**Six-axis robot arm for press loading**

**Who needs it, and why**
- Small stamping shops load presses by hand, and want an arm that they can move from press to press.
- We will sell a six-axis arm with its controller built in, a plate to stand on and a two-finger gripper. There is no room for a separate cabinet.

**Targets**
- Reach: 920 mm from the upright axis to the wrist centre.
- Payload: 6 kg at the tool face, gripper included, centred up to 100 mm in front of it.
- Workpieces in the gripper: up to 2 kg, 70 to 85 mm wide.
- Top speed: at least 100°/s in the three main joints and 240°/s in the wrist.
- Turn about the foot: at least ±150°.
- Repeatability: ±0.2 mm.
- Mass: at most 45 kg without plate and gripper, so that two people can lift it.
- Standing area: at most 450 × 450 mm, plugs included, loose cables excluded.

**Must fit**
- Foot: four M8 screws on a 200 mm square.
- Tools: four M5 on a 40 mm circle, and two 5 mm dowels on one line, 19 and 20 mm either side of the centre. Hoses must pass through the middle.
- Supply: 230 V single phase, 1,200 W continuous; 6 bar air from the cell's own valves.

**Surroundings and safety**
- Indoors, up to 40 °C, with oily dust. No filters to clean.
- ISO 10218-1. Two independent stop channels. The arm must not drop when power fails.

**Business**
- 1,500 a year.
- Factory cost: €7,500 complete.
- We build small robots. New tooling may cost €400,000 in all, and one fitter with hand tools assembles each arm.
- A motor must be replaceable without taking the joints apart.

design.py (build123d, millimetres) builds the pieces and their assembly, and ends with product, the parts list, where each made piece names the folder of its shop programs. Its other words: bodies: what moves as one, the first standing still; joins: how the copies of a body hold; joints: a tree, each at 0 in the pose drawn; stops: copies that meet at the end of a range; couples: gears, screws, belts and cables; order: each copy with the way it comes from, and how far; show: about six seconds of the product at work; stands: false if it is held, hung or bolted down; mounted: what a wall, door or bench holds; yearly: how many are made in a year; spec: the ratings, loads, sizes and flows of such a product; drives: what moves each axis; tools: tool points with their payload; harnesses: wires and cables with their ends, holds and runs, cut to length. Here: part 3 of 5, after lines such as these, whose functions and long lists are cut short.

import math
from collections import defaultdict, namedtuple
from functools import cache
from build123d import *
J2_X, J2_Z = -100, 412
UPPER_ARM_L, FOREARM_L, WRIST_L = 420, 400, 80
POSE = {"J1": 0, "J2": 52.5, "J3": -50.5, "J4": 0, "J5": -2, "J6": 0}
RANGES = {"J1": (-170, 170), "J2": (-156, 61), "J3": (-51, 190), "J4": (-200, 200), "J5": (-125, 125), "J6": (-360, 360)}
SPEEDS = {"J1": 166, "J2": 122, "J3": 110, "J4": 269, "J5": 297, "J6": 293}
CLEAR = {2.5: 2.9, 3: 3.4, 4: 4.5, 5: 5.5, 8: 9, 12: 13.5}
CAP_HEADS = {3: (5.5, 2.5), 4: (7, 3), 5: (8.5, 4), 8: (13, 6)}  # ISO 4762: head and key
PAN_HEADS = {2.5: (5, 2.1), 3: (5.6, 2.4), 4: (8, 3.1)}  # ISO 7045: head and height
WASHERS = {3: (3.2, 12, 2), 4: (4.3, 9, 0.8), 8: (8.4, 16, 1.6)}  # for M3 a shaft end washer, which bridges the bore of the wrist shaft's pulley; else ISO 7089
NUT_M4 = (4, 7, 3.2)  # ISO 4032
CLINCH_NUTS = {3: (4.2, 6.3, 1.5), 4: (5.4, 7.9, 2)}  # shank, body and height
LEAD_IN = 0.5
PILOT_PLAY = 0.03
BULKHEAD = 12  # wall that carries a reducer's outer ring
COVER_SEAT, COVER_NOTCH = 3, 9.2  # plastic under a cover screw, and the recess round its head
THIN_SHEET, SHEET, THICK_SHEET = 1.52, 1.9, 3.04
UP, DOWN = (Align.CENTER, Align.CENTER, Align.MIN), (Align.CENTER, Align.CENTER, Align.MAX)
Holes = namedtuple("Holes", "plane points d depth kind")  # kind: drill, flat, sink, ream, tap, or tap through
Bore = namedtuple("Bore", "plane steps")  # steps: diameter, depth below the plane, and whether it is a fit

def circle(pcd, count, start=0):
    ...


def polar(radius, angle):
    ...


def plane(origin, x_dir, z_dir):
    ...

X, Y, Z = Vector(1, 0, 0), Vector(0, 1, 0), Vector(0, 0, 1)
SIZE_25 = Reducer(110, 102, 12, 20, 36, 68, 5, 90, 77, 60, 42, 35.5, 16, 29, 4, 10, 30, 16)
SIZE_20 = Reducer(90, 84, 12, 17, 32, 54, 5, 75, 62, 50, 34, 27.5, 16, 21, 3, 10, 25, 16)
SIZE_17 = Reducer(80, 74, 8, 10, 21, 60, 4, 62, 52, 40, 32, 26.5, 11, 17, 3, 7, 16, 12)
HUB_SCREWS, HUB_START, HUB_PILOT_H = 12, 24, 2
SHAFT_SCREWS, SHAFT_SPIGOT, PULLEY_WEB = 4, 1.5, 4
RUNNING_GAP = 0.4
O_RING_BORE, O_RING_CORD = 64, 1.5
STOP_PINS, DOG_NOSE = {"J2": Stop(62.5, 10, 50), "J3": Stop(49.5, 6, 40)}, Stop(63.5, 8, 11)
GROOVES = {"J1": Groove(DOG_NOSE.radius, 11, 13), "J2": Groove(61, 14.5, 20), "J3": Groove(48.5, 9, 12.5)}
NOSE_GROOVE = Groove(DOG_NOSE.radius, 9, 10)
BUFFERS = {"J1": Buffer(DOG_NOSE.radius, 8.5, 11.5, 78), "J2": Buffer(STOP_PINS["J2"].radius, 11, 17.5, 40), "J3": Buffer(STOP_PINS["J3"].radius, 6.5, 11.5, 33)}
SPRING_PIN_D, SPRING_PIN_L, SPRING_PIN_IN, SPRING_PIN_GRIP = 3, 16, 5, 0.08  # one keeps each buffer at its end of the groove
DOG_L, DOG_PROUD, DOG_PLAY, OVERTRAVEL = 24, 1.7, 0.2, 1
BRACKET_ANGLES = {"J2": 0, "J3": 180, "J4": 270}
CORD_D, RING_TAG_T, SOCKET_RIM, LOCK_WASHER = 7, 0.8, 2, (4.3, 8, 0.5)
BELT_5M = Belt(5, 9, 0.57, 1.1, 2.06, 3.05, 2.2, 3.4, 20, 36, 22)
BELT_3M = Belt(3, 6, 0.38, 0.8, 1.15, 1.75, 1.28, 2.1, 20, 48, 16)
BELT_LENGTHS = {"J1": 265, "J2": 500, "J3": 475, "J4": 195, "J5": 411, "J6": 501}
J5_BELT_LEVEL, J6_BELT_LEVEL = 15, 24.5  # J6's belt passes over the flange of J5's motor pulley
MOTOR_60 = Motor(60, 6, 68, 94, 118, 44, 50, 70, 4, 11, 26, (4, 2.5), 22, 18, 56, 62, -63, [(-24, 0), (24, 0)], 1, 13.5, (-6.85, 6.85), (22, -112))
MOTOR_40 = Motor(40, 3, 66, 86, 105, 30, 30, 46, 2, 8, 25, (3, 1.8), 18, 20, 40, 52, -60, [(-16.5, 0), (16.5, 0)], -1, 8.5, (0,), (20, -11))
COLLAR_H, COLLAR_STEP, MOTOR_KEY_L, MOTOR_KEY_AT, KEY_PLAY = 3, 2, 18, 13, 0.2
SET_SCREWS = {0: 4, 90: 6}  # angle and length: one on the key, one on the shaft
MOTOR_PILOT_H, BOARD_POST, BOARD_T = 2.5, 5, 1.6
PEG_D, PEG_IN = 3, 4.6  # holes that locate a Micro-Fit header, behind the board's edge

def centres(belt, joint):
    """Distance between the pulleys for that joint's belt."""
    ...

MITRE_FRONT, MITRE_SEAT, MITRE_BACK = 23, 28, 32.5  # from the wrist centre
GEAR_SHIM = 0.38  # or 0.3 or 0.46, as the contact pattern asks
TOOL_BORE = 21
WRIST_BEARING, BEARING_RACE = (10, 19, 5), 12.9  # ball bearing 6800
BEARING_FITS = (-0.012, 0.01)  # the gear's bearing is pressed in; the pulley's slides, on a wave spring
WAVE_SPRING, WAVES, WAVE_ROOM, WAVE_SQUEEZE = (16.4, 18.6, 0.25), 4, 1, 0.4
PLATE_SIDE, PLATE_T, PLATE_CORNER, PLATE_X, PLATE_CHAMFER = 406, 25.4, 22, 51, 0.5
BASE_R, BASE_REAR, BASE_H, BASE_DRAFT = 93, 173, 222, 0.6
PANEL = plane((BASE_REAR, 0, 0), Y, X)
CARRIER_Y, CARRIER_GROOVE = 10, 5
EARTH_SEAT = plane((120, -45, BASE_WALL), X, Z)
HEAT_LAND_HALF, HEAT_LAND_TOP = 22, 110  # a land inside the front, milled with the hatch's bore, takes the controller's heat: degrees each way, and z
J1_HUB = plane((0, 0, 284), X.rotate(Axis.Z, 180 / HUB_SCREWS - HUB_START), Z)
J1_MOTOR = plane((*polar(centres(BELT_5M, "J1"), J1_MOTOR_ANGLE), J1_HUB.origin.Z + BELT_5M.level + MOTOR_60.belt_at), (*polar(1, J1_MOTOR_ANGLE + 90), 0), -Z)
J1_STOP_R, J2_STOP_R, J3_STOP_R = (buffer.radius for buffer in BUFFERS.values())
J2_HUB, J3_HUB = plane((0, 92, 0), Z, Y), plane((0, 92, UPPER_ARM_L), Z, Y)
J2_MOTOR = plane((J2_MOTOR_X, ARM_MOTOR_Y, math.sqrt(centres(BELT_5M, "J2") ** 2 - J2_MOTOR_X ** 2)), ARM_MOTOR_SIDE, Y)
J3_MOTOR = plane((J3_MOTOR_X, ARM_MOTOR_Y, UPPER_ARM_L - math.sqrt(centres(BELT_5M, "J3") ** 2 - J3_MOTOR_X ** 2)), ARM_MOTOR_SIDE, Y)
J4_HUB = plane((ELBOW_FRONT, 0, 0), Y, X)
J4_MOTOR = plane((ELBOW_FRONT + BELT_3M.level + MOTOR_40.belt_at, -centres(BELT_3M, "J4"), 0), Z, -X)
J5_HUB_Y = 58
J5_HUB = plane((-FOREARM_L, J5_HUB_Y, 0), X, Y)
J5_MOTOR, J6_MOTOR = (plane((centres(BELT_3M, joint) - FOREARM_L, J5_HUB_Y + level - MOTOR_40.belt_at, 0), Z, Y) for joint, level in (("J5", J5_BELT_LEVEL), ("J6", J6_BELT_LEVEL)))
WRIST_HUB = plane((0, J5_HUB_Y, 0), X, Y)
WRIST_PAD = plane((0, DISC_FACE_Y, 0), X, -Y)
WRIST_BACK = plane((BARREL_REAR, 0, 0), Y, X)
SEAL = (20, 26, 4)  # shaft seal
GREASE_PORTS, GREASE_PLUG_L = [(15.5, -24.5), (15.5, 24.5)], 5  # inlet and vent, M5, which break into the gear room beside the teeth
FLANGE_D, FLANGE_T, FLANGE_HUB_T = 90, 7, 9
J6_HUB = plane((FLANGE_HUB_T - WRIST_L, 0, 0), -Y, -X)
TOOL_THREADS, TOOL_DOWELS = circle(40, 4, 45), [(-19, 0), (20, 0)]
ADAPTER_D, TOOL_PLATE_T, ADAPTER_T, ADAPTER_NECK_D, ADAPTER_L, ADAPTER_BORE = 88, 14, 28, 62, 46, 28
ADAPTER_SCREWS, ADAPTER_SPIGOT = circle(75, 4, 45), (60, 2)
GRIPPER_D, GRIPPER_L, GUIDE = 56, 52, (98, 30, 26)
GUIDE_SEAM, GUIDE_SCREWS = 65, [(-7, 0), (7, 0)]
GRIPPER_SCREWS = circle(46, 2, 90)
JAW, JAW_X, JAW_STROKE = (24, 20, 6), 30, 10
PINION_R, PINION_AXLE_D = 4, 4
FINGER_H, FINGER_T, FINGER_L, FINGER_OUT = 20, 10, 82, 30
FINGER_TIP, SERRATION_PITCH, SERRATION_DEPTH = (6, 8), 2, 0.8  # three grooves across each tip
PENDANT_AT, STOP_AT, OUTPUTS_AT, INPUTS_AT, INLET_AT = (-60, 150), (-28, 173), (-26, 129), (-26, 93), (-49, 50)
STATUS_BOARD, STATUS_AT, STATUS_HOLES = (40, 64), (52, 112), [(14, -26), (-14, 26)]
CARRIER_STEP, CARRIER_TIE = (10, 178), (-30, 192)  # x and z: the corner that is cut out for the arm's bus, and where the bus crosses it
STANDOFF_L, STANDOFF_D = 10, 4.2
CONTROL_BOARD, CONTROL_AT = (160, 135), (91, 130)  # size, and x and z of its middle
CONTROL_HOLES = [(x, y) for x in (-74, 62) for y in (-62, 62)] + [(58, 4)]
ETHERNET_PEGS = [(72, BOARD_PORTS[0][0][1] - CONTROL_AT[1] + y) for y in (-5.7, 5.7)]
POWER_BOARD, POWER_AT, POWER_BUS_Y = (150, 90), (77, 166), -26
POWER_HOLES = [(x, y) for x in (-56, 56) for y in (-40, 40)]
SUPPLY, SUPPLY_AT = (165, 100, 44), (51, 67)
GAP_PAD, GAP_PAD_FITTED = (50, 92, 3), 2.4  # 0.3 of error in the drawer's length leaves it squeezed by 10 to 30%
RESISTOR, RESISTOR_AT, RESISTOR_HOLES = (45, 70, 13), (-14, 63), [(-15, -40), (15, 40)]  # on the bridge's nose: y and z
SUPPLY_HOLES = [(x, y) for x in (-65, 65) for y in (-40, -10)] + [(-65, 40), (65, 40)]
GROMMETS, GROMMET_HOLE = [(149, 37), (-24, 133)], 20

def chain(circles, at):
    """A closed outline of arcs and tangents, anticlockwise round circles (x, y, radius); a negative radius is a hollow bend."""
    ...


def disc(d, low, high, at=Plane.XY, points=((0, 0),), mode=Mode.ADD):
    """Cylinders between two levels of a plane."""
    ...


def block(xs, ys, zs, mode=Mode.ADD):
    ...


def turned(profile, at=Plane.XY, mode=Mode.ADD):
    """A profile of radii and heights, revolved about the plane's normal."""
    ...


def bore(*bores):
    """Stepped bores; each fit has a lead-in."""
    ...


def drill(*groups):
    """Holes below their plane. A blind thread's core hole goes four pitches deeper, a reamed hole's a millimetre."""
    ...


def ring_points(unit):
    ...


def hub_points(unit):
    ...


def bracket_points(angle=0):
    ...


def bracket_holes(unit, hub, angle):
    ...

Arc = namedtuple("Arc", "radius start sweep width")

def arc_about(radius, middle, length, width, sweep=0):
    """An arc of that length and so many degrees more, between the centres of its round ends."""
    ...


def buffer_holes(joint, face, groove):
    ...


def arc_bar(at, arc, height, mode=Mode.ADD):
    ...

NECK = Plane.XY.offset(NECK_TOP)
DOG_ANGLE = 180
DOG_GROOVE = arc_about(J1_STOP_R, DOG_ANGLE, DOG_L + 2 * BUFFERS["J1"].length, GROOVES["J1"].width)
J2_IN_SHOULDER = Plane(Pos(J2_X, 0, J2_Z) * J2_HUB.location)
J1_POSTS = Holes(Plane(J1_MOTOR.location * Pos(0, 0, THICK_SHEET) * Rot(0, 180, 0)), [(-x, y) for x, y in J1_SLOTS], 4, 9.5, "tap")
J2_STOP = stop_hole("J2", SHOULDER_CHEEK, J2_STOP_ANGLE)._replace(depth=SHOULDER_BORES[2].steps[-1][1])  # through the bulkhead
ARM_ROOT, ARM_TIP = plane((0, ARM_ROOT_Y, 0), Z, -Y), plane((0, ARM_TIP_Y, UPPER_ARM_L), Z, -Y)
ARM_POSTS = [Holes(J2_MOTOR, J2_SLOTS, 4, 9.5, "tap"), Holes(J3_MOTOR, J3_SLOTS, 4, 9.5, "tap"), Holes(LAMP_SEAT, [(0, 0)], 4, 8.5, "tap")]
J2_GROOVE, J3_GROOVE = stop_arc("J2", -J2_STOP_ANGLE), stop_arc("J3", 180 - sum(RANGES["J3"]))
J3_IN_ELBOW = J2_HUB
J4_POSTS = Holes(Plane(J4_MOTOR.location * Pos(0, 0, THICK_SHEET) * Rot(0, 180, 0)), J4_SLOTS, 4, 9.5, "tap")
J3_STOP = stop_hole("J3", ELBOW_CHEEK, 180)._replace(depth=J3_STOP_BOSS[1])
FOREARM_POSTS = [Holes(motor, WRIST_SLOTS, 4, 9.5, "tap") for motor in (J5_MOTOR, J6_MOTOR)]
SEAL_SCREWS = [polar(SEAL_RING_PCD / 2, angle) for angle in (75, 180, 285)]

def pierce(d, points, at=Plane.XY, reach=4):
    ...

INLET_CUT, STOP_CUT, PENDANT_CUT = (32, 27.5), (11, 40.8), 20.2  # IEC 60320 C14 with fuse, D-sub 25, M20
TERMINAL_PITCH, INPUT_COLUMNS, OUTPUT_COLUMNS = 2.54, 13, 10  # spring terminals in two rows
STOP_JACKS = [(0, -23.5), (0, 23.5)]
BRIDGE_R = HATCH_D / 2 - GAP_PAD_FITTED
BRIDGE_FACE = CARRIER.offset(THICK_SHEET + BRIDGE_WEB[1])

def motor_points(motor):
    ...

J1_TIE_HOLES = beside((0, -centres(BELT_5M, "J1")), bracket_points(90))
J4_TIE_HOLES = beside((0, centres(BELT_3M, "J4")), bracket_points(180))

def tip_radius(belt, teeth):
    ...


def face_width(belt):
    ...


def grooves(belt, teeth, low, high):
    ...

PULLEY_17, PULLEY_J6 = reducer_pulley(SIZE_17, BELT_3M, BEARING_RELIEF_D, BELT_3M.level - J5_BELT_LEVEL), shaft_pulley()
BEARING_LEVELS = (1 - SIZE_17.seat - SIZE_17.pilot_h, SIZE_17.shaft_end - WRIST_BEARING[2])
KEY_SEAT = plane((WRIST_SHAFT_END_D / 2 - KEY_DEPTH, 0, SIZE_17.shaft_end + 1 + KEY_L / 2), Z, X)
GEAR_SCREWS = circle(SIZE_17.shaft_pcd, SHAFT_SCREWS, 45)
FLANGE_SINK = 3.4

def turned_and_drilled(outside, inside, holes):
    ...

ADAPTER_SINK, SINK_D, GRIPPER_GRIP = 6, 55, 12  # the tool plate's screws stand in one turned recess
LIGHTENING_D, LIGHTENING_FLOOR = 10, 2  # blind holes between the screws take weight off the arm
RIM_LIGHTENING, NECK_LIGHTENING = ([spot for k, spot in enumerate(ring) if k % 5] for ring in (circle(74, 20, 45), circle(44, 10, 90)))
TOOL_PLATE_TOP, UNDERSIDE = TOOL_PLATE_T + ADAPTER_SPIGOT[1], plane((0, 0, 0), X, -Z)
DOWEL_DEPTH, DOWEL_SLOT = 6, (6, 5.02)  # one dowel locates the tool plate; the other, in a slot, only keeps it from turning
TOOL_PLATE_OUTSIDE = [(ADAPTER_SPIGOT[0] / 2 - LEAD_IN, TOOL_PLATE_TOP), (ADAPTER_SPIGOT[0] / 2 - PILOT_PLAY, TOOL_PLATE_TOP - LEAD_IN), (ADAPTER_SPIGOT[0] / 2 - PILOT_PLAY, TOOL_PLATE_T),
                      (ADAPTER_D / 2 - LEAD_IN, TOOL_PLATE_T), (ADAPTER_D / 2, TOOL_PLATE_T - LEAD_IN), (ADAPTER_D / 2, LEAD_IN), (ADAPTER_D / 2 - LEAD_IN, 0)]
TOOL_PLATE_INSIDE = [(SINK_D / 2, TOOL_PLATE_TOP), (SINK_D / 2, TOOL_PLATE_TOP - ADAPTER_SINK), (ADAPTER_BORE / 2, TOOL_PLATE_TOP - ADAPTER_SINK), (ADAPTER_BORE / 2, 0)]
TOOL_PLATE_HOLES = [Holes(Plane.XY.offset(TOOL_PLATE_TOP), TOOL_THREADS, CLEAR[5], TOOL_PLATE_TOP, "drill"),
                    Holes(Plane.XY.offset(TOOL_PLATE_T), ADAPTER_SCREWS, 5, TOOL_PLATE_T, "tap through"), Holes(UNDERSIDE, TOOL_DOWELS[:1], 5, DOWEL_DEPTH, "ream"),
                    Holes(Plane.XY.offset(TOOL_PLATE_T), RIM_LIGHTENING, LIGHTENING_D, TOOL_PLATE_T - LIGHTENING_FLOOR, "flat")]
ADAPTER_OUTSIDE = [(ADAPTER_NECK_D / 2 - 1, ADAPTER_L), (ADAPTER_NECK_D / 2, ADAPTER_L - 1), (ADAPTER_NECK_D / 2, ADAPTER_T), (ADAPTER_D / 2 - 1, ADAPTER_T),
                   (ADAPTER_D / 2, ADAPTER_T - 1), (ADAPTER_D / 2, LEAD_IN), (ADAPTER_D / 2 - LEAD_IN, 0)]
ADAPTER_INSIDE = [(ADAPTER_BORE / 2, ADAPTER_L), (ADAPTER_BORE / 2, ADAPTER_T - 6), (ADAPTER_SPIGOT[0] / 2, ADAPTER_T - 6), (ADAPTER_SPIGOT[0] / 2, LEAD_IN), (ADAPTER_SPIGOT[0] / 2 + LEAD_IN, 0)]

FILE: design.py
ADAPTER_HOLES = [Holes(UNDERSIDE, ADAPTER_SCREWS, CLEAR[5], ADAPTER_T, "drill"), Holes(UNDERSIDE.offset(6 - ADAPTER_T), GRIPPER_SCREWS, CLEAR[5], ADAPTER_L - ADAPTER_T + 6, "drill"),
                 Holes(UNDERSIDE.offset(6 - ADAPTER_T), GRIPPER_SCREWS, 9.5, ADAPTER_L - ADAPTER_T + 6 - GRIPPER_GRIP, "flat"),
                 Holes(UNDERSIDE, RIM_LIGHTENING, LIGHTENING_D, ADAPTER_T - LIGHTENING_FLOOR, "flat"),
                 Holes(UNDERSIDE.offset(6 - ADAPTER_T), NECK_LIGHTENING, LIGHTENING_D, ADAPTER_L - ADAPTER_T + 6 - LIGHTENING_FLOOR, "flat")]


def make_tool_plate():
    with BuildPart() as plate:
        add(turned_and_drilled(TOOL_PLATE_OUTSIDE, TOOL_PLATE_INSIDE, TOOL_PLATE_HOLES))
        with BuildSketch(), Locations(TOOL_DOWELS[1]):
            SlotOverall(*DOWEL_SLOT)
        extrude(amount=DOWEL_DEPTH, mode=Mode.SUBTRACT)
    return plate.part


def make_gripper_adapter():
    return turned_and_drilled(ADAPTER_OUTSIDE, ADAPTER_INSIDE, ADAPTER_HOLES)


JAW_SCREWS = [(-6, 0), (6, 0)]
FINGER_ROUND = 4.5

FINGER_FACE = plane((FINGER_OUT - FINGER_T - FINGER_TIP[0], FINGER_L - FINGER_TIP[1] / 2, FINGER_H / 2), Y, -X)
FINGER_HOLES = Holes(plane((0, FINGER_T, FINGER_H / 2), X, Y), JAW_SCREWS, CLEAR[4], FINGER_T, "drill")


def finger_outline():
    """x points away from the work, y forward."""
    inner, tip = FINGER_OUT - FINGER_T, FINGER_FACE.origin.X
    hollow = [(inner, FINGER_L - 14), (inner, FINGER_T + 5), (inner - 5, FINGER_T)]
    with BuildSketch() as outline:
        Polygon((-JAW[0] / 2, 0), (inner - 1, 0), (FINGER_OUT, FINGER_T + 1), (FINGER_OUT, FINGER_L - 2), (FINGER_OUT - 2, FINGER_L), (tip, FINGER_L), (tip, FINGER_L - FINGER_TIP[1]),
                *hollow, (-JAW[0] / 2, FINGER_T), align=None)
        fillet([outline.vertices().sort_by_distance(point)[0] for point in hollow], FINGER_ROUND)
    return outline.sketch


def make_finger():
    with BuildPart() as finger:
        with BuildSketch():
            add(finger_outline())
            with Locations(tuple(FINGER_FACE.origin)[:2]), GridLocations(0, SERRATION_PITCH, 1, 3):
                RegularPolygon(SERRATION_DEPTH, 4, mode=Mode.SUBTRACT)
        extrude(amount=FINGER_H, dir=Z)
        drill(FINGER_HOLES)
    return finger.part


DOG_FOOT = arc_about(J1_STOP_R, 0, DOG_L, GROOVES["J1"].width - DOG_PLAY)
DOG_TOP = arc_about(J1_STOP_R, 0, DOG_NOSE.length - DOG_NOSE.d, DOG_NOSE.d)


def make_stop_dog():
    """About J1; z = 0 is the neck's face. Its foot is wider than the shoulder's groove, whose lands keep it down."""
    depth = GROOVES["J1"].depth
    with BuildPart() as dog:
        arc_bar(Plane.XY.offset(-depth), DOG_FOOT, depth + DOG_PROUD)
        arc_bar(Plane.XY, DOG_TOP, NOSE_GROOVE.depth)
    return dog.part


def make_buffer(joint):
    """About the joint. Its heel, on the x axis, fills the groove's round end, and its flat face meets the pin."""
    (radius, width, height, length), groove = BUFFERS[joint], GROOVES[joint]
    heel, face = math.degrees(groove.width / radius), math.degrees((length - groove.width / 2) / radius)
    with BuildPart() as buffer:
        with BuildSketch(Plane.XZ.rotated((0, 0, -heel))), Locations((radius, height / 2)):
            Rectangle(width, height)
        revolve(axis=Axis.Z, revolution_arc=heel + face)
        arc_bar(Plane.XY, Arc(groove.radius, 0, heel + face, groove.width), height, Mode.INTERSECT)
        disc(SPRING_PIN_D, 0, height, points=[(radius, 0)], mode=Mode.SUBTRACT)
    return buffer.part


# ================================================================ bought drives
def hub_threads(unit):
    return Holes(Plane.XY, hub_points(unit), unit.screw, 8, "tap through")


def shaft_threads(unit):
    return Holes(Plane.XY.offset(unit.shaft_end), circle(unit.shaft_pcd, SHAFT_SCREWS), 3, 6, "tap through")


J6_SHAFT_THREADS = Holes(plane((0, 0, J6_HUB.origin.X + MITRE_SEAT + GEAR_SHIM), X, -Z), GEAR_SCREWS, 3, 6, "tap through")


def make_reducer_ring(unit):
    """Outer race of the crossed roller bearing, with the flexspline's brim and the rear cover."""
    seat, foot, pilot = -unit.seat, -unit.seat - unit.pilot_h, (unit.pilot - PILOT_PLAY) / 2
    race, hole = unit.hub / 2 + RUNNING_GAP, unit.shaft / 2 + RUNNING_GAP
    with BuildPart() as ring:
        turned([(hole, foot), (pilot - LEAD_IN, foot), (pilot, foot + LEAD_IN), (pilot, seat), (unit.od / 2, seat), (unit.od / 2, seat + unit.ring_t),
                (race, seat + unit.ring_t), (race, seat + 3), (hole, seat + 3)])
        disc(CLEAR[unit.screw], seat, 0, points=ring_points(unit), mode=Mode.SUBTRACT)
        if unit is SIZE_17:  # O-ring groove
            r = O_RING_BORE / 2
            turned([(r - 0.2, seat), (r + 1.8, seat), (r + 1.8, seat + 0.8 * O_RING_CORD), (r - 0.2, seat + 0.8 * O_RING_CORD)], mode=Mode.SUBTRACT)
    return ring.part


def make_reducer_hub(unit, pilot_h=HUB_PILOT_H):
    """Inner race with the circular spline and the front cover."""
    foot, hole, outer, pilot = 3.3 - unit.seat, unit.shaft / 2 + RUNNING_GAP, (unit.hub - PILOT_PLAY) / 2, (unit.hub_pilot - PILOT_PLAY) / 2
    nose = [(pilot, 0), (pilot, pilot_h - LEAD_IN), (pilot - LEAD_IN, pilot_h)] if pilot_h else []
    with BuildPart() as hub:
        turned([(hole, foot), (outer, foot), (outer, -LEAD_IN), (outer - LEAD_IN, 0), *nose, (hole, pilot_h)])
        drill(hub_threads(unit))
    return hub.part


def make_reducer_shaft(unit, *seats):
    """Hollow input with the wave generator."""
    with BuildPart() as shaft:
        disc(unit.shaft - PILOT_PLAY, 1 - unit.seat - unit.pilot_h, unit.shaft_end)
        chamfer(shaft.edges().filter_by(GeomType.CIRCLE), LEAD_IN)
        Hole(unit.bore / 2)
        drill(shaft_threads(unit))
        bore(*seats)
    return shaft.part


BEARING_SEATS = [Bore(plane((0, 0, BEARING_LEVELS[0]), X, -Z), [(WRIST_BEARING[1] + BEARING_FITS[0], WRIST_BEARING[2], True)]),
                 Bore(Plane.XY.offset(SIZE_17.shaft_end), [(WRIST_BEARING[1] + BEARING_FITS[1], WRIST_BEARING[2] + WAVE_ROOM, True)])]


def make_wave_spring():
    """One open turn of waved flat wire."""
    inner, outer, t = WAVE_SPRING
    swing, sections = (WAVE_ROOM + WAVE_SQUEEZE - t) / 2, []
    for angle in range(35, 386, 10):
        level = WAVE_ROOM / 2 + swing * math.cos(math.radians(WAVES * angle))
        sections.append(Wire.make_polygon([(*polar(d / 2, angle), level + side * t / 2) for d, side in ((inner, -1), (outer, -1), (outer, 1), (inner, 1))]))
    with BuildPart() as spring:
        add(Solid.make_loft(sections))
    return spring.part


def make_tool_reducer_shaft():
    with BuildPart() as shaft:
        disc(SIZE_17.shaft - PILOT_PLAY, J6_SHAFT_THREADS.plane.origin.Z, -1)
        chamfer(shaft.edges().filter_by(GeomType.CIRCLE), LEAD_IN)
        Hole(TOOL_BORE / 2)
        drill(J6_SHAFT_THREADS)
    return shaft.part


def amplifier_plane(motor):
    """The board's underside; its +y edge carries the bus plugs."""
    return plane((motor.side / 2 + BOARD_POST, 0, motor.board_z), Y * motor.bus_way, X)


def motor_threads(motor):
    return [Holes(Plane.XY, motor_points(motor), 4, 8, "tap through"), Holes(amplifier_plane(motor), motor.board_holes, 2.5, 6, "tap through")]


def motor_section(motor, top, bottom, less=0):
    with BuildSketch(Plane.XY.offset(-bottom)) as section:
        Rectangle(motor.side - less, motor.side - less)
        chamfer(section.vertices(), motor.corner - 1)
    extrude(section.sketch, amount=bottom - top, dir=Z)


def make_stator(motor):
    with BuildPart() as stator:
        motor_section(motor, 0, motor.stator)
        disc(motor.pilot, 0, MOTOR_PILOT_H)
        disc(5.5, -BOARD_POST - 2, 0, amplifier_plane(motor), motor.board_holes)
        disc(motor.side / 2 + 1, 8 - motor.stator, -12, mode=Mode.SUBTRACT)
        Hole(motor.shaft / 2 + 0.05)
        disc(motor.shaft + 2 * COLLAR_STEP + 0.1, -13, MOTOR_PILOT_H, mode=Mode.SUBTRACT)
        drill(*motor_threads(motor))
    return stator.part


def motor_key_seat(motor):
    return plane((motor.shaft / 2 - motor.key[1], 0, MOTOR_KEY_AT), Z, X)


def key_top(motor):
    return motor_key_seat(motor).origin.X + motor.key[0]


def make_rotor(motor):
    with BuildPart() as rotor:
        disc(motor.shaft, 8 - motor.length, motor.shaft_l)
        chamfer(rotor.edges().filter_by(GeomType.CIRCLE), LEAD_IN)
        disc(motor.side / 2, 8.3 - motor.stator, -12.3)  # magnets
        disc(0.7 * motor.side, -motor.stator - 7, -motor.stator - 4)  # brake disc
        disc(motor.shaft + 2 * COLLAR_STEP, -13, COLLAR_H)  # journal, whose end is the pulley's shoulder
        with BuildSketch(motor_key_seat(motor)):
            SlotOverall(MOTOR_KEY_L, motor.key[0])
        extrude(amount=motor.key[0], mode=Mode.SUBTRACT)
    return rotor.part


def make_brake(motor):
    with BuildPart() as brake:
        motor_section(motor, motor.stator, motor.brake, 1)
        disc(0.7 * motor.side + 1, -motor.stator - 7.2, -motor.stator - 3.8, mode=Mode.SUBTRACT)
        Hole(motor.shaft / 2 + 0.5, motor.length)
    return brake.part


def make_encoder(motor):
    with BuildPart() as encoder:
        disc(motor.encoder_d, -motor.length, -motor.brake)
        fillet(encoder.edges().sort_by(Axis.Z)[0], 2)
        block((0, motor.encoder_d / 2), (-0.4 * motor.encoder_d, 0.4 * motor.encoder_d), (2 - motor.length, -motor.brake))
        disc(motor.shaft + 1, 7 - motor.length, 0, mode=Mode.SUBTRACT)
    return encoder.part


def set_screw_holes(motor, belt):
    level = (COLLAR_H + motor.belt_at - face_width(belt) / 2 - 1) / 2
    return [Holes(plane((*polar(motor.hub / 2, angle), level), Z, (*polar(1, angle), 0)), [(0, 0)], 4, (motor.hub - motor.shaft) / 2 + 1, "tap through") for angle in SET_SCREWS]


def make_motor_pulley(motor, belt):
    """In the motor's frame."""
    tip, low, high = tip_radius(belt, belt.small), motor.belt_at - face_width(belt) / 2, motor.belt_at + face_width(belt) / 2
    with BuildPart() as pulley:
        disc(2 * tip, low, high)
        grooves(belt, belt.small, low, high)
        disc(motor.hub, COLLAR_H, low)
        for level in (low - 1, high):  # flanges
            disc(2 * tip + belt.pitch + 0.5, level, level + 1)
        Hole(motor.shaft / 2, motor.shaft_l)
        block((0, key_top(motor) + KEY_PLAY), (-motor.key[0] / 2, motor.key[0] / 2), (0, motor.shaft_l), Mode.SUBTRACT)
        drill(*set_screw_holes(motor, belt))
    return pulley.part


def make_belt(belt, joint):
    """Round the large pulley at the origin and the small one on the x axis."""
    span, (large, small) = centres(belt, joint), (belt.pitch * teeth / math.tau for teeth in (belt.large, belt.small))
    leave = math.acos((large - small) / span)
    wrap, run = large * (math.pi - leave), span * math.sin(leave)

    def spot(s, height):
        if s > BELT_LENGTHS[joint] / 2:
            x, y = spot(BELT_LENGTHS[joint] - s, height)
            return x, -y
        share = min(max((s - wrap) / run, 0), 1)
        angle = math.pi - min(s, wrap) / large - max(s - wrap - run, 0) / small
        radius = large + (small - large) * share + height
        return span * share + radius * math.cos(angle), radius * math.sin(angle)

    half = [(0.5, 0), (0.45, 0.55), (0.2, 0.96)]
    tooth = [(-u, v) for u, v in half] + half[::-1]
    inside = [spot(k * belt.pitch + u * belt.tooth_d, -belt.land - v * belt.tooth_h) for k in range(BELT_LENGTHS[joint] // belt.pitch) for u, v in tooth]
    with BuildPart() as loop:
        extrude(Face(chain([(0, 0, large + belt.back), (span, 0, small + belt.back)], Plane.XY), [Wire.make_polygon(inside)]).moved(Pos(0, 0, -belt.width / 2)), amount=belt.width, dir=Z)
    return loop.part


# ================================================================ bought gripper and electrics
GRIPPER_THREADS = Holes(UNDERSIDE, GRIPPER_SCREWS, 5, 10, "tap through")
JAW_THREADS = Holes(Plane.XY.offset(JAW[2]), JAW_SCREWS, 4, 8, "tap through")
THROTTLE_PORT = Holes(plane((0, -GRIPPER_D / 2, 22), X, -Y), [(0, 0)], 5, 6, "tap through")
GRIPPER_TOP = GRIPPER_L + GUIDE[2]


def make_gripper_body():
    reach = JAW_X + JAW[0] / 2
    with BuildPart() as body:
        disc(GRIPPER_D, 0, GRIPPER_L)
        with BuildSketch(Plane.XY.offset(GRIPPER_L)):
            RectangleRounded(*GUIDE[:2], 2)
        extrude(amount=GUIDE[2])
        with BuildSketch(Plane.XY.offset(GUIDE_SEAM)):  # seam between housing and guide
            Rectangle(GUIDE[0] + 2, GUIDE[1] + 2)
            RectangleRounded(GUIDE[0] - 1, GUIDE[1] - 1, 1.5, mode=Mode.SUBTRACT)
        extrude(amount=0.6, mode=Mode.SUBTRACT)
        for side in (-1, 1):  # two sunk screws in each end
            end = plane((side * GUIDE[0] / 2, 0, (GRIPPER_L + GUIDE_SEAM) / 2), Y, X * side)
            disc(7, -3, 0, end, GUIDE_SCREWS, Mode.SUBTRACT)
            disc(CAP_HEADS[3][0], -3, -0.5, end, GUIDE_SCREWS)
            with BuildSketch(end), Locations(*GUIDE_SCREWS):
                RegularPolygon(CAP_HEADS[3][1] / 2, 6, major_radius=False)
            extrude(amount=-2, mode=Mode.SUBTRACT)
        block((-reach, reach), (-JAW[1] / 2 - 2.05, JAW[1] / 2 + 2.05), (GRIPPER_TOP - 14.05, GRIPPER_TOP - 5.95), Mode.SUBTRACT)  # T-slot
        for side in (-1, 1):
            block((side * (reach - JAW[0] - JAW_STROKE), side * reach), (-JAW[1] / 2 - 0.05, JAW[1] / 2 + 0.05), (GRIPPER_TOP - 7, GRIPPER_TOP), Mode.SUBTRACT)
        disc(PINION_AXLE_D + 0.05, GRIPPER_TOP - 20, GRIPPER_TOP - 3, mode=Mode.SUBTRACT)
        disc(4.5, 0, GRIPPER_L - 22, points=circle(GRIPPER_D - 3, 4, 20), mode=Mode.SUBTRACT)  # sensor grooves
        drill(GRIPPER_THREADS, THROTTLE_PORT)
    return body.part


def make_gripper_jaw():
    with BuildPart() as jaw:
        block((-JAW[0] / 2, JAW[0] / 2), (-JAW[1] / 2, JAW[1] / 2), (-6, JAW[2]))
        block((-JAW[0] / 2, JAW[0] / 2), (-JAW[1] / 2 - 2, JAW[1] / 2 + 2), (-10, -6))
        block((-JAW_X - 6, JAW[0] / 2), (PINION_R + 0.1, JAW[1] / 2), (-14, -10.2))  # rack
        block((-JAW[0] / 2, JAW[0] / 2), (PINION_R + 0.1, JAW[1] / 2), (-11, -9))
        drill(JAW_THREADS)
    return jaw.part


def make_gripper_pinion():
    with BuildPart() as pinion:
        disc(PINION_AXLE_D, -19.9, -3.1)
        disc(2 * PINION_R, -14, -10.2)
    return pinion.part


def make_throttle():
    with BuildPart() as throttle:
        disc(5, -4, 12)
        with BuildSketch():
            RegularPolygon(4, 6, major_radius=False)
        extrude(amount=6)
        disc(8, 10, 16)
        needle = plane((0, 0, 13), X, -Y)
        disc(5, 0, 11, needle)
        disc(8, 11, 17, needle)  # knob
    return throttle.part


SUPPLY_THREADS = Holes(UNDERSIDE, SUPPLY_HOLES, 4, 6, "tap through")


def make_power_supply():
    with BuildPart() as supply:
        Box(*SUPPLY, align=UP)
        with Locations((-15, 0, SUPPLY[2])), GridLocations(8, 0, 13, 1):  # vents
            Box(4, 60, 2, mode=Mode.SUBTRACT)
        drill(SUPPLY_THREADS)
    return supply.part


RESISTOR_FOOT, RESISTOR_LUG = 3.5, 10


def make_braking_resistor():
    with BuildPart() as resistor:
        Box(*RESISTOR, align=UP)
        chamfer(resistor.edges().filter_by(Axis.Y).group_by(Axis.Z)[-1], 3)
        Box(RESISTOR[0], RESISTOR[1] + 2 * RESISTOR_LUG, RESISTOR_FOOT, align=UP)
        pierce(CLEAR[4], RESISTOR_HOLES)
    return resistor.part


def make_gap_pad():
    width, height, t = GAP_PAD
    with BuildPart() as pad:
        turned([(BRIDGE_R + r, HEAT_LAND_TOP - z) for r, z in ((0, 0), (0, height), (t, height), (t, 0))])
        block((-BASE_R, 0), (-width / 2, width / 2), (0, BASE_H), Mode.INTERSECT)
    return pad.part


def make_board(size, holes, hole_d, pegs=()):
    with BuildPart() as board:
        with BuildSketch():
            RectangleRounded(*size, 2)
        extrude(amount=BOARD_T)
        pierce(hole_d, holes)
        for peg in pegs:
            pierce(PEG_D, [peg])
    return board.part


def make_control_board():
    return make_board(CONTROL_BOARD, CONTROL_HOLES, 3.2, ETHERNET_PEGS)


def make_power_board():
    return make_board(POWER_BOARD, POWER_HOLES, 3.2, [(PEG_IN - POWER_BOARD[0] / 2, POWER_BUS_Y + y) for y in MOTOR_60.pegs])


def make_status_board():
    return make_board(STATUS_BOARD, STATUS_HOLES, 3.2)


def make_amplifier(motor):
    pegs = [(side * motor.bus_x + x, motor.board_l / 2 - PEG_IN) for side in (-1, 1) for x in motor.pegs]
    return make_board((motor.board_w, motor.board_l), motor.board_holes, 2.7, pegs)


def make_snap_socket(cut, behind, mouth):
    """A socket that snaps into the panel from outside; z = 0 is the panel's outer face."""
    w, h = cut
    with BuildPart() as socket:
        with BuildSketch(Plane.XY.offset(-behind)):
            RectangleRounded(w - 0.2, h - 0.2, 0.8)
        extrude(amount=behind)
        Box(w + 2.5, h + 2.5, SOCKET_RIM, align=UP)
        with BuildSketch(Plane.XZ):  # barbs
            Polygon((-w / 2 - 0.4, -THIN_SHEET), (-w / 2 + 0.2, -5), (w / 2 - 0.2, -5), (w / 2 + 0.4, -THIN_SHEET), align=None)
        extrude(amount=4, both=True)
        for side in (-1, 1):  # room behind each barb's arm
            block((side * (w / 2 - 1.6), side * (w / 2 - 0.9)), (-6, 6), (-behind, -0.5), Mode.SUBTRACT)
        block((-mouth[0] / 2, mouth[0] / 2), (-mouth[1] / 2, mouth[1] / 2), (SOCKET_RIM - mouth[2], SOCKET_RIM), Mode.SUBTRACT)
    return socket.part


INLET_MOUTH, STOP_MOUTH = (16, 23, 17), (8, 38, 5)
INPUTS_MOUTH, OUTPUTS_MOUTH = ((5.6, TERMINAL_PITCH * columns + 0.5, 7) for columns in (INPUT_COLUMNS, OUTPUT_COLUMNS))
INLET_DEPTH, TERMINAL_DEPTH, STOP_DEPTH, PENDANT_DEPTH = 24, 10, 9, 16


PLUG_GRIP = 0.02


def make_plug(mouth, body):
    """A plug whose nose fills its socket's mouth; z = 0 is the socket's face."""
    with BuildPart() as plug:
        Box(*body, align=UP)
        chamfer(plug.edges().group_by(Axis.Z)[-1], 1.5)
        Box(mouth[0] + PLUG_GRIP, mouth[1], mouth[2] - 0.5, align=DOWN)
    return plug.part


MAINS_PLUG, INPUTS_PLUG, OUTPUTS_PLUG, STOP_PLUG_L, PENDANT_PLUG_L = (40, 26, 26), (10.5, 35, 13), (10.5, 27.5, 13), 52, 80
STOP_THREADS = Holes(Plane.XY, STOP_JACKS, 3, 5, "tap through")
STOP_FACE, PENDANT_FACE = THIN_SHEET + 5, 10


def make_stop_socket():
    """D-sub 25; z = 0 is the panel's inner face."""
    with BuildPart() as socket:
        Box(12.5, 53, 5, align=DOWN)
        with BuildSketch(Plane.XY.offset(-STOP_DEPTH)):
            RectangleRounded(STOP_CUT[0] - 1, STOP_CUT[1] - 0.8, 1)
        extrude(amount=STOP_DEPTH + STOP_FACE)
        with Locations((0, 0, STOP_FACE)):
            Box(*STOP_MOUTH, align=DOWN, mode=Mode.SUBTRACT)
        drill(STOP_THREADS)
    return socket.part


def make_jack_screw():
    with BuildPart() as jack:
        with BuildSketch():
            RegularPolygon(2.5, 6, major_radius=False)
        extrude(amount=4.8)
        disc(3, -6, 0)
    return jack.part


def make_stop_plug():
    with BuildPart() as hood:
        with BuildSketch(Plane.YZ):
            half = [(27, 0), (27, 26), (19, 26), (16, 33), (8, 38)]
            Polygon(*half, *((-y, z) for y, z in half[::-1]), align=None)
        extrude(amount=7.5, both=True)
        chamfer(hood.edges().filter_by(Axis.Z), 3)
        for side in (-1, 1):  # sunk grips
            with BuildSketch(plane((side * 7.5, 0, 17), Y, X * side)):
                RectangleRounded(30, 22, 5)
            extrude(amount=-0.8, mode=Mode.SUBTRACT)
        disc(12, 38, STOP_PLUG_L)
        disc(6, 8, 48, points=STOP_JACKS)  # thumb screws
        Box(STOP_MOUTH[0], STOP_MOUTH[1], STOP_MOUTH[2] - 0.5, align=DOWN)
    return hood.part


def make_turned(profile):
    with BuildPart() as piece:
        turned(profile)
    return piece.part


BOOT_FOOT = 55
PENDANT_SOCKET = [(0, -PENDANT_DEPTH), (10, -PENDANT_DEPTH), (10, 0), (14, 0), (14, 3), (11, 3), (11, PENDANT_FACE), (8, PENDANT_FACE), (8, 1), (0, 1)]
PENDANT_PLUG = [(0, -8), (8, -8), (8, 0), (13.5, 0), (13.5, 12), (10.5, 13), (10.5, 40), (11.5, 41), (11.5, 56), (8, 58), (7, 58), (7, BOOT_FOOT), (0, BOOT_FOOT)]
PENDANT_BOOT = [(CORD_D / 2 + 0.2, BOOT_FOOT), (7.1, BOOT_FOOT), (7.1, 58), (7.8, 58), (5.5, PENDANT_PLUG_L), (CORD_D / 2 + 0.2, PENDANT_PLUG_L)]
LIGHT_PIPE = [(0, -8), (1.54, -8), (1.54, 0), (2, 0), (1.4, 0.8), (0, 0.8)]
GROMMET = [(GROMMET_HOLE / 2 + r, z) for r, z in ((-2.5, -2), (0, -2), (0.8, 0), (0, 0), (0, THICK_SHEET), (2.5, THICK_SHEET), (2.5, THICK_SHEET + 2), (-2.5, THICK_SHEET + 2))]
LAMP = (34, 10, 3)


def make_pendant_plug():
    with BuildPart() as plug:
        turned(PENDANT_PLUG)
        hexagon(24, 42, 55)  # gland nut
        disc(2, 2, 12, points=circle(28, 18), mode=Mode.SUBTRACT)  # flutes of the coupling ring
    return plug.part


def make_servo_lamp():
    with BuildPart() as lamp:
        Box(*LAMP, align=UP)
        with Locations((-12, 0), (12, 0)):
            Box(8, LAMP[1], 8, align=UP)
        pierce(CLEAR[4], [(0, 0)])
    return lamp.part


CLIP_BAND, CLIP_REACH = 1.2, 11


def make_clip(d):
    """P-clip about its screw; the cable lies along y."""
    with BuildPart() as clip:
        block((-CLIP_REACH, 5), (-5, 5), (0, 2 * CLIP_BAND))
        eye = plane((-CLIP_REACH, 0, d / 2 + CLIP_BAND), X, Y)
        disc(d + 2 * CLIP_BAND, -5, 5, eye)
        pierce(d, [(0, 0)], eye, 5)
        pierce(CLEAR[4], [(0, 0)])
    return clip.part


# ================================================================ standard parts
def ring_of(bore_d, outer_d, height):
    return make_turned([(bore_d / 2, 0), (outer_d / 2, 0), (outer_d / 2, height), (bore_d / 2, height)])


def hexagon(across, low, high, mode=Mode.ADD):
    with BuildSketch(Plane.XY.offset(low)) as section:
        RegularPolygon(across / 2, 6, major_radius=False)
    extrude(section.sketch, amount=high - low, dir=Z, mode=mode)


def make_cap_screw(d, length):
    head, key = CAP_HEADS[d]
    with BuildPart() as screw:
        turned([(0, -length), (d / 2, -length), (d / 2, 0), (head / 2, 0), (head / 2, d), (0, d)])
        hexagon(key, 0.45 * d, d, Mode.SUBTRACT)
    return screw.part


def make_pan_screw(d, length):
    head, height = PAN_HEADS[d]
    with BuildPart() as screw:
        turned([(0, -length), (d / 2, -length), (d / 2, 0), (head / 2, 0), (head / 2, 0.45 * height), (0.3 * head, height), (0, height)])
        with Locations((0, 0, height)), PolarLocations(0, 2, angular_range=180):
            Box(d, d / 4, height, mode=Mode.SUBTRACT)
    return screw.part


def make_sunk_screw(length):
    with BuildPart() as screw:
        turned([(0, -length), (2, -length), (2, -2.48), (4.48, 0), (0, 0)])
        hexagon(2.5, -1.8, 0, Mode.SUBTRACT)
    return screw.part


def make_set_screw(d, length):
    with BuildPart() as screw:
        disc(d, -length, 0)
        hexagon(d / 2, -2, 0, Mode.SUBTRACT)
    return screw.part


def make_nut(d, across, height):
    with BuildPart() as nut:
        hexagon(across, 0, height)
        Hole(d / 2)
    return nut.part


def make_anchor():
    with BuildPart() as anchor:
        disc(12, -PLATE_T, 0)
        disc(28, 0, 2.5)
        hexagon(18, 2.5, 10)
    return anchor.part


def make_clinch_nut(d):
    shank, outer, height = CLINCH_NUTS[d]
    return make_turned([(d / 2, -0.9), (shank / 2, -0.9), (shank / 2, 0), (outer / 2, 0), (outer / 2, height), (d / 2, height)])


def make_o_ring():
    with BuildPart() as ring:
        Torus((O_RING_BORE + O_RING_CORD) / 2, O_RING_CORD / 2)
    return ring.part


def make_key(width, length):
    with BuildPart() as key:
        with BuildSketch():
            SlotOverall(length, width)
        extrude(amount=width)
    return key.part


def make_stop_pin(pin):
    """ISO 8734, m6"""
    r = pin.d / 2 + 0.005
    return make_turned([(0, 0), (r - 0.4, 0), (r, pin.d / 5), (r, pin.length - LEAD_IN), (r - LEAD_IN, pin.length), (0, pin.length)])


def make_spring_pin():
    with BuildPart() as pin:
        disc(SPRING_PIN_D + SPRING_PIN_GRIP, 0, SPRING_PIN_L)
        chamfer(pin.edges().filter_by(GeomType.CIRCLE), 0.3)
        Hole(0.3 * SPRING_PIN_D)
        block((0, SPRING_PIN_D), (-0.2, 0.2), (0, SPRING_PIN_L), Mode.SUBTRACT)
    return pin.part


def make_pin(d, length):
    return make_turned([(0, 0), (d / 2, 0), (d / 2, length), (0, length)])


# ================================================================ assembly: each copy is placed in its link's frame, step by step
FRAMES = {"base": Pos(0, 0, PLATE_T)}
FRAMES["shoulder"] = FRAMES["base"] * Rot(0, 0, POSE["J1"])
FRAMES["upper arm"] = FRAMES["shoulder"] * Pos(J2_X, 0, J2_Z) * Rot(0, POSE["J2"], 0)
FRAMES["elbow"] = FRAMES["upper arm"] * Pos(0, 0, UPPER_ARM_L) * Rot(0, POSE["J3"], 0)
FRAMES["forearm"] = FRAMES["elbow"] * Rot(-POSE["J4"], 0, 0)
FRAMES["wrist"] = FRAMES["forearm"] * Pos(-FOREARM_L, 0, 0) * Rot(0, POSE["J5"], 0)
FRAMES["flange"] = FRAMES["wrist"] * Rot(-POSE["J6"], 0, 0)
HOME, OVER = Location(), Rot(180, 0, 0)
PLACES, BODIES = defaultdict(list), {body: [] for body in FRAMES}
JOINS, JOINTS, COUPLES, DRIVES, STOPS = [], [], [], [], []


def placing(at):
    return at.location if isinstance(at, Plane) else at


def point(body, at, local=(0, 0, 0)):
    return list((FRAMES[body] * placing(at) * Pos(*local)).position)


def heading(body, at, way=Z):
    return list(Vector(point(body, at, way)) - Vector(point(body, at)))


def spots(at, points, lift=0):
    return [placing(at) * Pos(x, y, lift) for x, y, *_ in points]


def fit(piece, body, at):
    PLACES[piece].append(FRAMES[body] * placing(at))
    BODIES[body].append(f"{piece}-{len(PLACES[piece])}")
    return BODIES[body][-1]


def last(piece):
    return f"{piece}-{len(PLACES[piece])}"


def carried(body, link, at, axis, kind="hinge", **more):
    """A shaft or jaw that moves in a link, on a joint of the same name."""
    FRAMES[body], BODIES[body] = FRAMES[link], []
    JOINTS.append({"name": body, "type": kind, "on": link, "moves": body, "at": point(link, at), "axis": axis, **more})
    return body


class Bench(list):
    """Steps of assembly. A piece comes from the way given in its own frame, a group by moves in its link's frame."""

    def put(self, piece, body, *places, way=Z, travel=40, join=None):
        copies = [fit(piece, body, at) for at in places]
        self.append({"put": copies, "from": heading(body, places[0], way), "travel": travel})
        JOINS.extend([copy, *join] for copy in copies if join)
        return copies[0]

    def unit(self, *parts, way=Z, travel=70):
        self.append({"put": [fit(*part) for part in parts], "from": heading(*parts[0][1:], way), "travel": travel})
        return self[-1]["put"]

    def group(self, name, steps, link, *moves):
        self.extend([{"group": name, "steps": steps}, {"put": ["@" + name], "path": [heading(link, HOME, move) for move in moves]}])


# ---------------------------------------------------------------- the six joints
# ring, hub and seat: the link that carries the ring, the hub or the motor, and its place there. ratio: turns of the reducer's input in the link that carries it.
# rated: N m that the motor gives through belt and reducer, at 60 to 70% efficiency, or the reducer's average limit if that is lower. peak: the reducer's repeated peak.
# Both hold up to the motors' 3000 rpm. Top speeds lie above that, where the continuous torque falls as the speed rises;
# the controller keeps J6's motor, which also follows J5, within 6000 rpm.
Joint = namedtuple("Joint", "name parent child axis size unit ratio ring hub watts motor belt seat rated peak")
J1 = Joint("J1", "base", "shoulder", Z, "25", SIZE_25, 100, ("base", J1_HUB), ("shoulder", J1_HUB), 300, MOTOR_60, BELT_5M, ("shoulder", J1_MOTOR), 110, 204)
J2 = Joint("J2", "shoulder", "upper arm", Y, "25", SIZE_25, 160, ("shoulder", J2_IN_SHOULDER), ("upper arm", J2_HUB), 300, MOTOR_60, BELT_5M, ("upper arm", J2_MOTOR), 140, 229)
J3 = Joint("J3", "upper arm", "elbow", Y, "20", SIZE_20, -100, ("elbow", J3_IN_ELBOW), ("upper arm", J3_HUB), 200, MOTOR_60, BELT_5M, ("upper arm", J3_MOTOR), 64, 107)
J4 = Joint("J4", "elbow", "forearm", -X, "17", SIZE_17, -50, ("forearm", J4_HUB), ("elbow", J4_HUB), 50, MOTOR_40, BELT_3M, ("elbow", J4_MOTOR), 13, 23)
J5 = Joint("J5", "forearm", "wrist", Y, "17B", SIZE_17, -50, ("wrist", WRIST_HUB), ("forearm", J5_HUB), 50, MOTOR_40, BELT_3M, ("forearm", J5_MOTOR), 13, 23)
J6 = Joint("J6", "wrist", "flange", -X, "17T", SIZE_17, 51, ("wrist", J6_HUB), ("flange", J6_HUB), 50, MOTOR_40, BELT_3M, ("forearm", J6_MOTOR), 13, 23)
AXES = [J1, J2, J3, J4, J5, J6]
JOINTS += [{"name": j.name, "type": "hinge", "on": j.parent, "moves": j.child, "at": point(*j.hub), "axis": heading(j.parent if j is J1 else j.child, HOME, j.axis),
            "range": [end - POSE[j.name] for end in RANGES[j.name]]} for j in AXES]


def belt_line(joint):
    """The driven pulley's frame, with x toward the motor."""
    hub = J5_HUB if joint is J6 else joint.hub[1]
    motor = hub.to_local_coords(joint.seat[1].origin)
    return hub.location * Rot(0, 0, math.degrees(math.atan2(motor.Y, motor.X)))


J6_INPUT = J6_HUB.location * Rot(0, 0, POSE["J5"])
WRIST_DRIVE = J5_HUB.location * Rot(0, 0, 90)


def ring_bracket(joint, angle):
    return joint.ring[1].location * Pos(0, 0, -joint.unit.seat - BULKHEAD) * Rot(0, 0, angle) * OVER


def plate_bracket(joint, holes):
    motor, hole = joint.seat[1], (Vector(*holes[0]) + Vector(*holes[1])) / 2
    centre = motor.from_local_coords(tuple(motor.to_local_coords(joint.hub[1].origin))[:2])
    return plane(centre, motor.from_local_coords(hole) - centre, -motor.z_dir).location


def fit_bracket(bench, joint, link, at, way=Z):
    steps = Bench()
    bracket = steps.put("Long cable bracket" if joint is J4 else "Cable bracket", link, at)
    steps.put("Clinch nut M4", link, *spots(at, bracket_points(), SHEET), join=(bracket, "press"))  # clinched
    bench.group(f"{bracket.lower()} with nuts", steps, link, (at * Pos(way * 40)).position - at.position)


def fit_cable_way(bench, joint, way=Z):
    link, at = joint.ring
    fit_bracket(bench, joint, link, ring_bracket(joint, BRACKET_ANGLES[joint.name]), way)
    bench.put("Countersunk screw M4x12", link, *spots(*bracket_holes(joint.unit, at, BRACKET_ANGLES[joint.name])[:2]))
    bench.put(f"Cable sleeve {joint.size}", link, at)


def fit_stop(bench, joint, hole, casting):
    """The floor of the groove above it keeps the pin from creeping out."""
    bench.put(f"Stop pin {STOP_PINS[joint.name].d}", joint.ring[0], *spots(hole.plane, hole.points, GROOVES[joint.name].depth - STOP_PINS[joint.name].length), join=(casting, "press"))

def fit_buffers(bench, joint, link, face, groove, casting):
    """The second buffer is the first turned over."""
    floor, points, *_ = buffer_holes(joint.name, face, groove)
    ends = Rot(0, 0, groove.start), Rot(0, 0, groove.start + groove.sweep) * Pos(0, 0, BUFFERS[joint.name].height) * OVER
    for pin, end, way in zip(spots(floor, points, -SPRING_PIN_IN), ends, (Z, -Z)):
        bench.put("Spring pin", link, pin, join=(casting, "press"))
        bench.put(f"{joint.name} buffer", link, floor.location * end, way=way, join=(last("Spring pin"), "press"))


def reduction(joint):
    return abs(joint.ratio) // 10 * 10


def reducer_name(joint):
    return f"Reducer {joint.size} i{reduction(joint)}"


def fit_reducer(bench, joint):
    (link, at), unit, name = joint.ring, joint.unit, reducer_name(joint)
    carrier, turn = ("wrist", J6_INPUT) if joint is J6 else (joint.hub[0], belt_line(joint))
    spindle = carried(f"{joint.name} input", carrier, turn, heading(joint.child, HOME, joint.axis))
    if link == "wrist":
        bench.put("O-ring", link, at.offset(0.4 * O_RING_CORD - unit.seat))
    ring, hub, shaft = bench.unit((f"{name} ring", link, at), (f"{name} hub", *joint.hub), (f"{name} input", spindle, turn))
    bench.put(f"Cap screw M{unit.screw}x{unit.ring_bolt}", link, *spots(at, ring_points(unit), unit.ring_t - unit.seat), travel=60)
    COUPLES.append({"follows": spindle, "drive": joint.name, "ratio": joint.ratio, "between": [shaft, hub if link == joint.parent else ring], "unit": True})


def bolt_hub(bench, joint, travel=60):
    (link, at), unit, spindle = joint.hub, joint.unit, f"{joint.name} input"
    bench.put(f"Cap screw M{unit.screw}x{unit.hub_bolt}", link, *spots(at, hub_points(unit), unit.wall), travel=travel)
    pulley = bench.put(f"Pulley {joint.size[:2]}", spindle, belt_line(joint), travel=travel)
    if joint is J4:  # round the J3 cable bracket
        bench[-1] = {"put": [pulley], "path": [heading(link, HOME, move) for move in (X * 45, (120, -120, 0))]}
    bench.put("Cap screw M3x8", spindle, *spots(belt_line(joint), shaft_threads(unit).points, unit.shaft_end + PULLEY_WEB), travel=travel)
    return pulley


def fit_motor(bench, joint, plate, posts, driven, *moves, tie_holes=None):
    """Builds a motor unit with its amplifier, sets it on its posts, lays the belt, and screws the plate down under tension.
    A belt that the plate hides is hung on the motor's pulley at the bench, and slides over the flangeless driven pulley as the unit goes in."""
    (link, seat), motor, belt, unit = joint.seat, joint.motor, joint.belt, Bench()
    at, name, level = seat.location, f"{joint.watts} W", {"J5": J5_BELT_LEVEL, "J6": J6_BELT_LEVEL}.get(joint.name, belt.level)
    loop = Plane(belt_line(joint) * Pos(0, 0, level))
    turn = plane(seat.origin, loop.x_dir, seat.z_dir).location * Rot(0, 0, BELT_LENGTHS[joint.name] // belt.pitch % 2 * 180 / belt.small)
    spindle = carried(f"{joint.name} rotor", link, at, heading(link, loop))
    stator, rotor, *_ = unit.unit((f"Stator {name}", link, at), (f"Rotor {name}", spindle, turn), (f"Brake {name}", link, at), (f"Encoder {name}", link, at))
    unit.put(plate, link, at * Pos(0, 0, THICK_SHEET) * OVER if joint is J3 else at, way=-Z if joint is J3 else Z)
    unit.put("Cap screw M4x10", link, *spots(at, motor_points(motor), THICK_SHEET))
    if tie_holes:
        fit_bracket(unit, joint, link, plate_bracket(joint, tie_holes))
        unit.put("Pan screw M4x8", link, *spots(at, tie_holes, THICK_SHEET))
    unit.put(f"Motor key {motor.key[0]}", spindle, turn * motor_key_seat(motor).location, travel=5)
    pulley = unit.put(f"Motor pulley {belt.pitch}M", spindle, turn)
    for hole, length, tip in zip(set_screw_holes(motor, belt), SET_SCREWS.values(), (key_top(motor), motor.shaft / 2)):
        unit.put(f"Set screw M4x{length}", spindle, turn * hole.plane.offset(tip + length - motor.hub / 2).location)
    board = at * amplifier_plane(motor).location
    unit.put(f"Amplifier {motor.side}", link, board)
    unit.put("Pan screw M2.5x6", link, *spots(board, motor.board_holes, BOARD_T))
    lay_belt, hidden = {"put": [fit(f"{joint.name} belt", link, loop)], "in_place": "wound"}, seat.z_dir.dot(loop.z_dir) < 0
    if hidden:
        unit.append(lay_belt)
    bench.group(f"{joint.name} motor unit", unit, link, *moves)
    if not hidden:
        bench.append(lay_belt)
    bench.put("Washer M4", link, *spots(posts.plane, posts.points, THICK_SHEET))
    bench.put("Cap screw M4x12", link, *spots(posts.plane, posts.points, THICK_SHEET + WASHERS[4][2]))
    COUPLES.append({"follows": spindle, "drive": "wrist shaft" if joint is J6 else f"{joint.name} input", "between": [pulley, driven], "belt": last(f"{joint.name} belt")})
    DRIVES.append({"joint": joint.name, "by": [stator, rotor], "rated": joint.rated, "peak": joint.peak, "speed": SPEEDS[joint.name], "brake": True, **({"with": "J5"} if joint is J6 else {})})


def fit_gear(bench, body, at):
    bench.put("Gear shim", body, at * Pos(0, 0, MITRE_SEAT), way=-Z)
    gear = bench.put("Mitre gear", body, at, way=-Z)
    bench.put("Cap screw M3x10", body, *spots(at * OVER, GEAR_SCREWS, -MITRE_FRONT))
    return gear


def build_wrist():
    wrist, j5, j6, flange = Bench(), Bench(), Bench(), Bench()
    wrist.put("Wrist", "wrist", HOME)
    wrist.put("Shaft seal", "wrist", WRIST_BACK.offset(-SEAL[2]), way=-Z, travel=80, join=("Wrist-1", "press"))
    wrist.put("Seal ring", "wrist", WRIST_BACK, travel=80)
    wrist.put("Pan screw M3x6", "wrist", *spots(WRIST_BACK, SEAL_SCREWS, THIN_SHEET), travel=80)
    fit_reducer(j5, J5)
    fit_reducer(j6, J6)
    shaft, geared = carried("wrist shaft", "wrist", WRIST_HUB, heading("wrist", WRIST_HUB)), [Bench(steps[1:2]) for steps in (j5, j6)]
    FRAMES[shaft] = FRAMES["forearm"]
    for level, way in zip(BEARING_LEVELS, (-Z, Z)):
        if way == Z:
            geared[0].put("Bearing spacer", shaft, WRIST_DRIVE)
            geared[0].put("Wave spring", "J5 input", WRIST_DRIVE * Pos(0, 0, level - WAVE_ROOM))
        at = WRIST_DRIVE * Pos(0, 0, level)
        geared[0].unit(("Bearing outer ring", "J5 input", at), ("Bearing inner ring", shaft, at), way=way)
    JOINS.append(["Bearing outer ring-1", last(f"{reducer_name(J5)} input"), "press"])
    geared[0].put("Wrist shaft", shaft, WRIST_DRIVE, way=-Z, travel=70)
    driver = fit_gear(geared[0], shaft, WRIST_DRIVE * Pos(0, 0, -J5_HUB_Y))
    driven = fit_gear(geared[1], "J6 input", J6_INPUT * Pos(0, 0, J6_HUB.origin.X))
    COUPLES.append({"follows": shaft, "drive": "J6 input", "ratio": -1, "between": [driver, driven]})
    for name, (seal, _, screws), steps, move in zip(("J5 gearing", "J6 gearing"), (j5, j6), geared, (Y * 70, X * -70)):
        wrist.append(seal)
        wrist.group(name, steps, "wrist", move)
        wrist.append(screws)
    flange.put("Tool flange", "flange", J6_HUB)  # alone on the press, so that no force goes through the reducer's bearing
    flange.put("Dowel", "flange", *spots(TOOL_PLATE_SEAT, TOOL_DOWELS, -5), join=("Tool flange-1", "press"))
    flange.put("Tool sleeve", "flange", J6_HUB, travel=90, join=("Tool flange-1", "press"))  # with retaining compound, which also seals it
    wrist.group("tool flange", flange, "flange", X * -90)
    wrist.put("Cap screw M3x12", "flange", *spots(J6_HUB, hub_points(SIZE_17), FLANGE_HUB_T - FLANGE_SINK))
    wrist.put("Grease plug", "wrist", *spots(WRIST_PAD, GREASE_PORTS))  # with thread sealant, once the gears have their 15 g of grease
    return wrist


def fit_cover(bench, piece, link, seam, screws):
    bench.put(piece, link, seam, travel=120)
    bench.put("Pan screw M4x10", link, *spots(seam, screws, COVER_SEAT), travel=80)


def build_arm(line):
    line.put("Base", "base", HOME)
    line.put("Lock washer", "base", EARTH_SEAT)
    line.put("Earth screw", "base", EARTH_SEAT.offset(LOCK_WASHER[2] + RING_TAG_T))
    line.put("Cable sleeve 25", *J1.ring)
    fit_buffers(line, J1, "base", NECK, DOG_GROOVE, "Base-1")
    line.put("Stop dog", "base", NECK.location * Rot(0, 0, DOG_ANGLE))
    fit_reducer(line, J1)
    line.put("Shoulder", "shoulder", HOME, travel=70)
    j1_pulley = bolt_hub(line, J1, 160)
    fit_motor(line, J1, "Shoulder motor plate", J1_POSTS, j1_pulley, Z * 22, Y * -6, Z * 180, tie_holes=J1_TIE_HOLES)
    fit_cable_way(line, J2, X)
    fit_stop(line, J2, J2_STOP, "Shoulder-1")
    fit_reducer(line, J2)
    fit_cover(line, *COVERS[0])  # it goes on before the upper arm, and comes off for service with J2 swung forward past -45
    arm = Bench()
    arm.put("Upper arm", "upper arm", HOME)
    fit_buffers(arm, J2, "upper arm", ARM_ROOT, J2_GROOVE, "Upper arm-1")
    fit_buffers(arm, J3, "upper arm", ARM_TIP, J3_GROOVE, "Upper arm-1")
    line.group("upper arm", arm, "upper arm", Y * 150)
    fit_motor(line, J2, "Arm motor plate", ARM_POSTS[0], bolt_hub(line, J2), J2_MOTOR.y_dir * -9, Y * 160)

    elbow = Bench()
    elbow.put("Elbow", "elbow", HOME)
    fit_cable_way(elbow, J3)
    fit_stop(elbow, J3, J3_STOP, "Elbow-1")
    fit_reducer(elbow, J3)
    line.group("elbow", elbow, "elbow", Y * -200)
    fit_motor(line, J3, "Arm motor plate", ARM_POSTS[1], bolt_hub(line, J3), Y * 160)

    forearm = Bench()
    forearm.put("Forearm", "forearm", HOME)
    fit_cable_way(forearm, J4, Y * 2)
    fit_reducer(forearm, J4)
    line.group("forearm", forearm, "forearm", X * -40)
    fit_motor(line, J4, "Elbow motor plate", J4_POSTS, bolt_hub(line, J4, 160), X * 200, tie_holes=J4_TIE_HOLES)

    line.group("wrist", build_wrist(), "wrist", Y * -120)
    fit_motor(line, J5, "Wrist motor plate", FOREARM_POSTS[0], bolt_hub(line, J5), Y * 140)
    line.put("Key", "wrist shaft", WRIST_DRIVE * KEY_SEAT.location, travel=2)
    pulley = line.put("Wrist shaft pulley", "wrist shaft", WRIST_DRIVE)
    end = WRIST_DRIVE * Pos(0, 0, PULLEY_J6.outside[0][1])
    line.put("Large washer M3", "wrist shaft", end)
    line.put("Pan screw M3x8", "wrist shaft", end * Pos(0, 0, WASHERS[3][2]))
    fit_motor(line, J6, "Wrist motor plate", FOREARM_POSTS[1], pulley, Y * 140)


# ---------------------------------------------------------------- controller
PANEL_FACE = PANEL.offset(THIN_SHEET)
CONTROL_SEAT = plane((CONTROL_AT[0], CARRIER_Y + THICK_SHEET - STANDOFF_L, CONTROL_AT[1]), X, -Y)
POWER_SEAT = plane((POWER_AT[0], CARRIER_Y + STANDOFF_L, POWER_AT[1]), X, Y)
SUPPLY_SEAT = plane((SUPPLY_AT[0], BRIDGE_FACE.origin.Y, SUPPLY_AT[1]), X, Y)
CARRIER_BRACKET = plane((CARRIER_TIE[0], CARRIER_Y, CARRIER_TIE[1]), -Z, -Y).location
STATUS_SEAT = Plane(PANEL_FACE.location * Pos(*STATUS_AT, -STANDOFF_L - BOARD_T))
EARTH_TAGS = [LOCK_WASHER[2] + k * RING_TAG_T + NUT_M4[2] * (k > 0) for k in range(3)]  # the inlet's tag has a nut of its own
SNAP_SOCKETS = [("Mains", INLET_AT), ("Input", INPUTS_AT), ("Output", OUTPUTS_AT)]


def inward(at, points, depth=0):
    return [spot * OVER for spot in spots(at, points, -depth)]
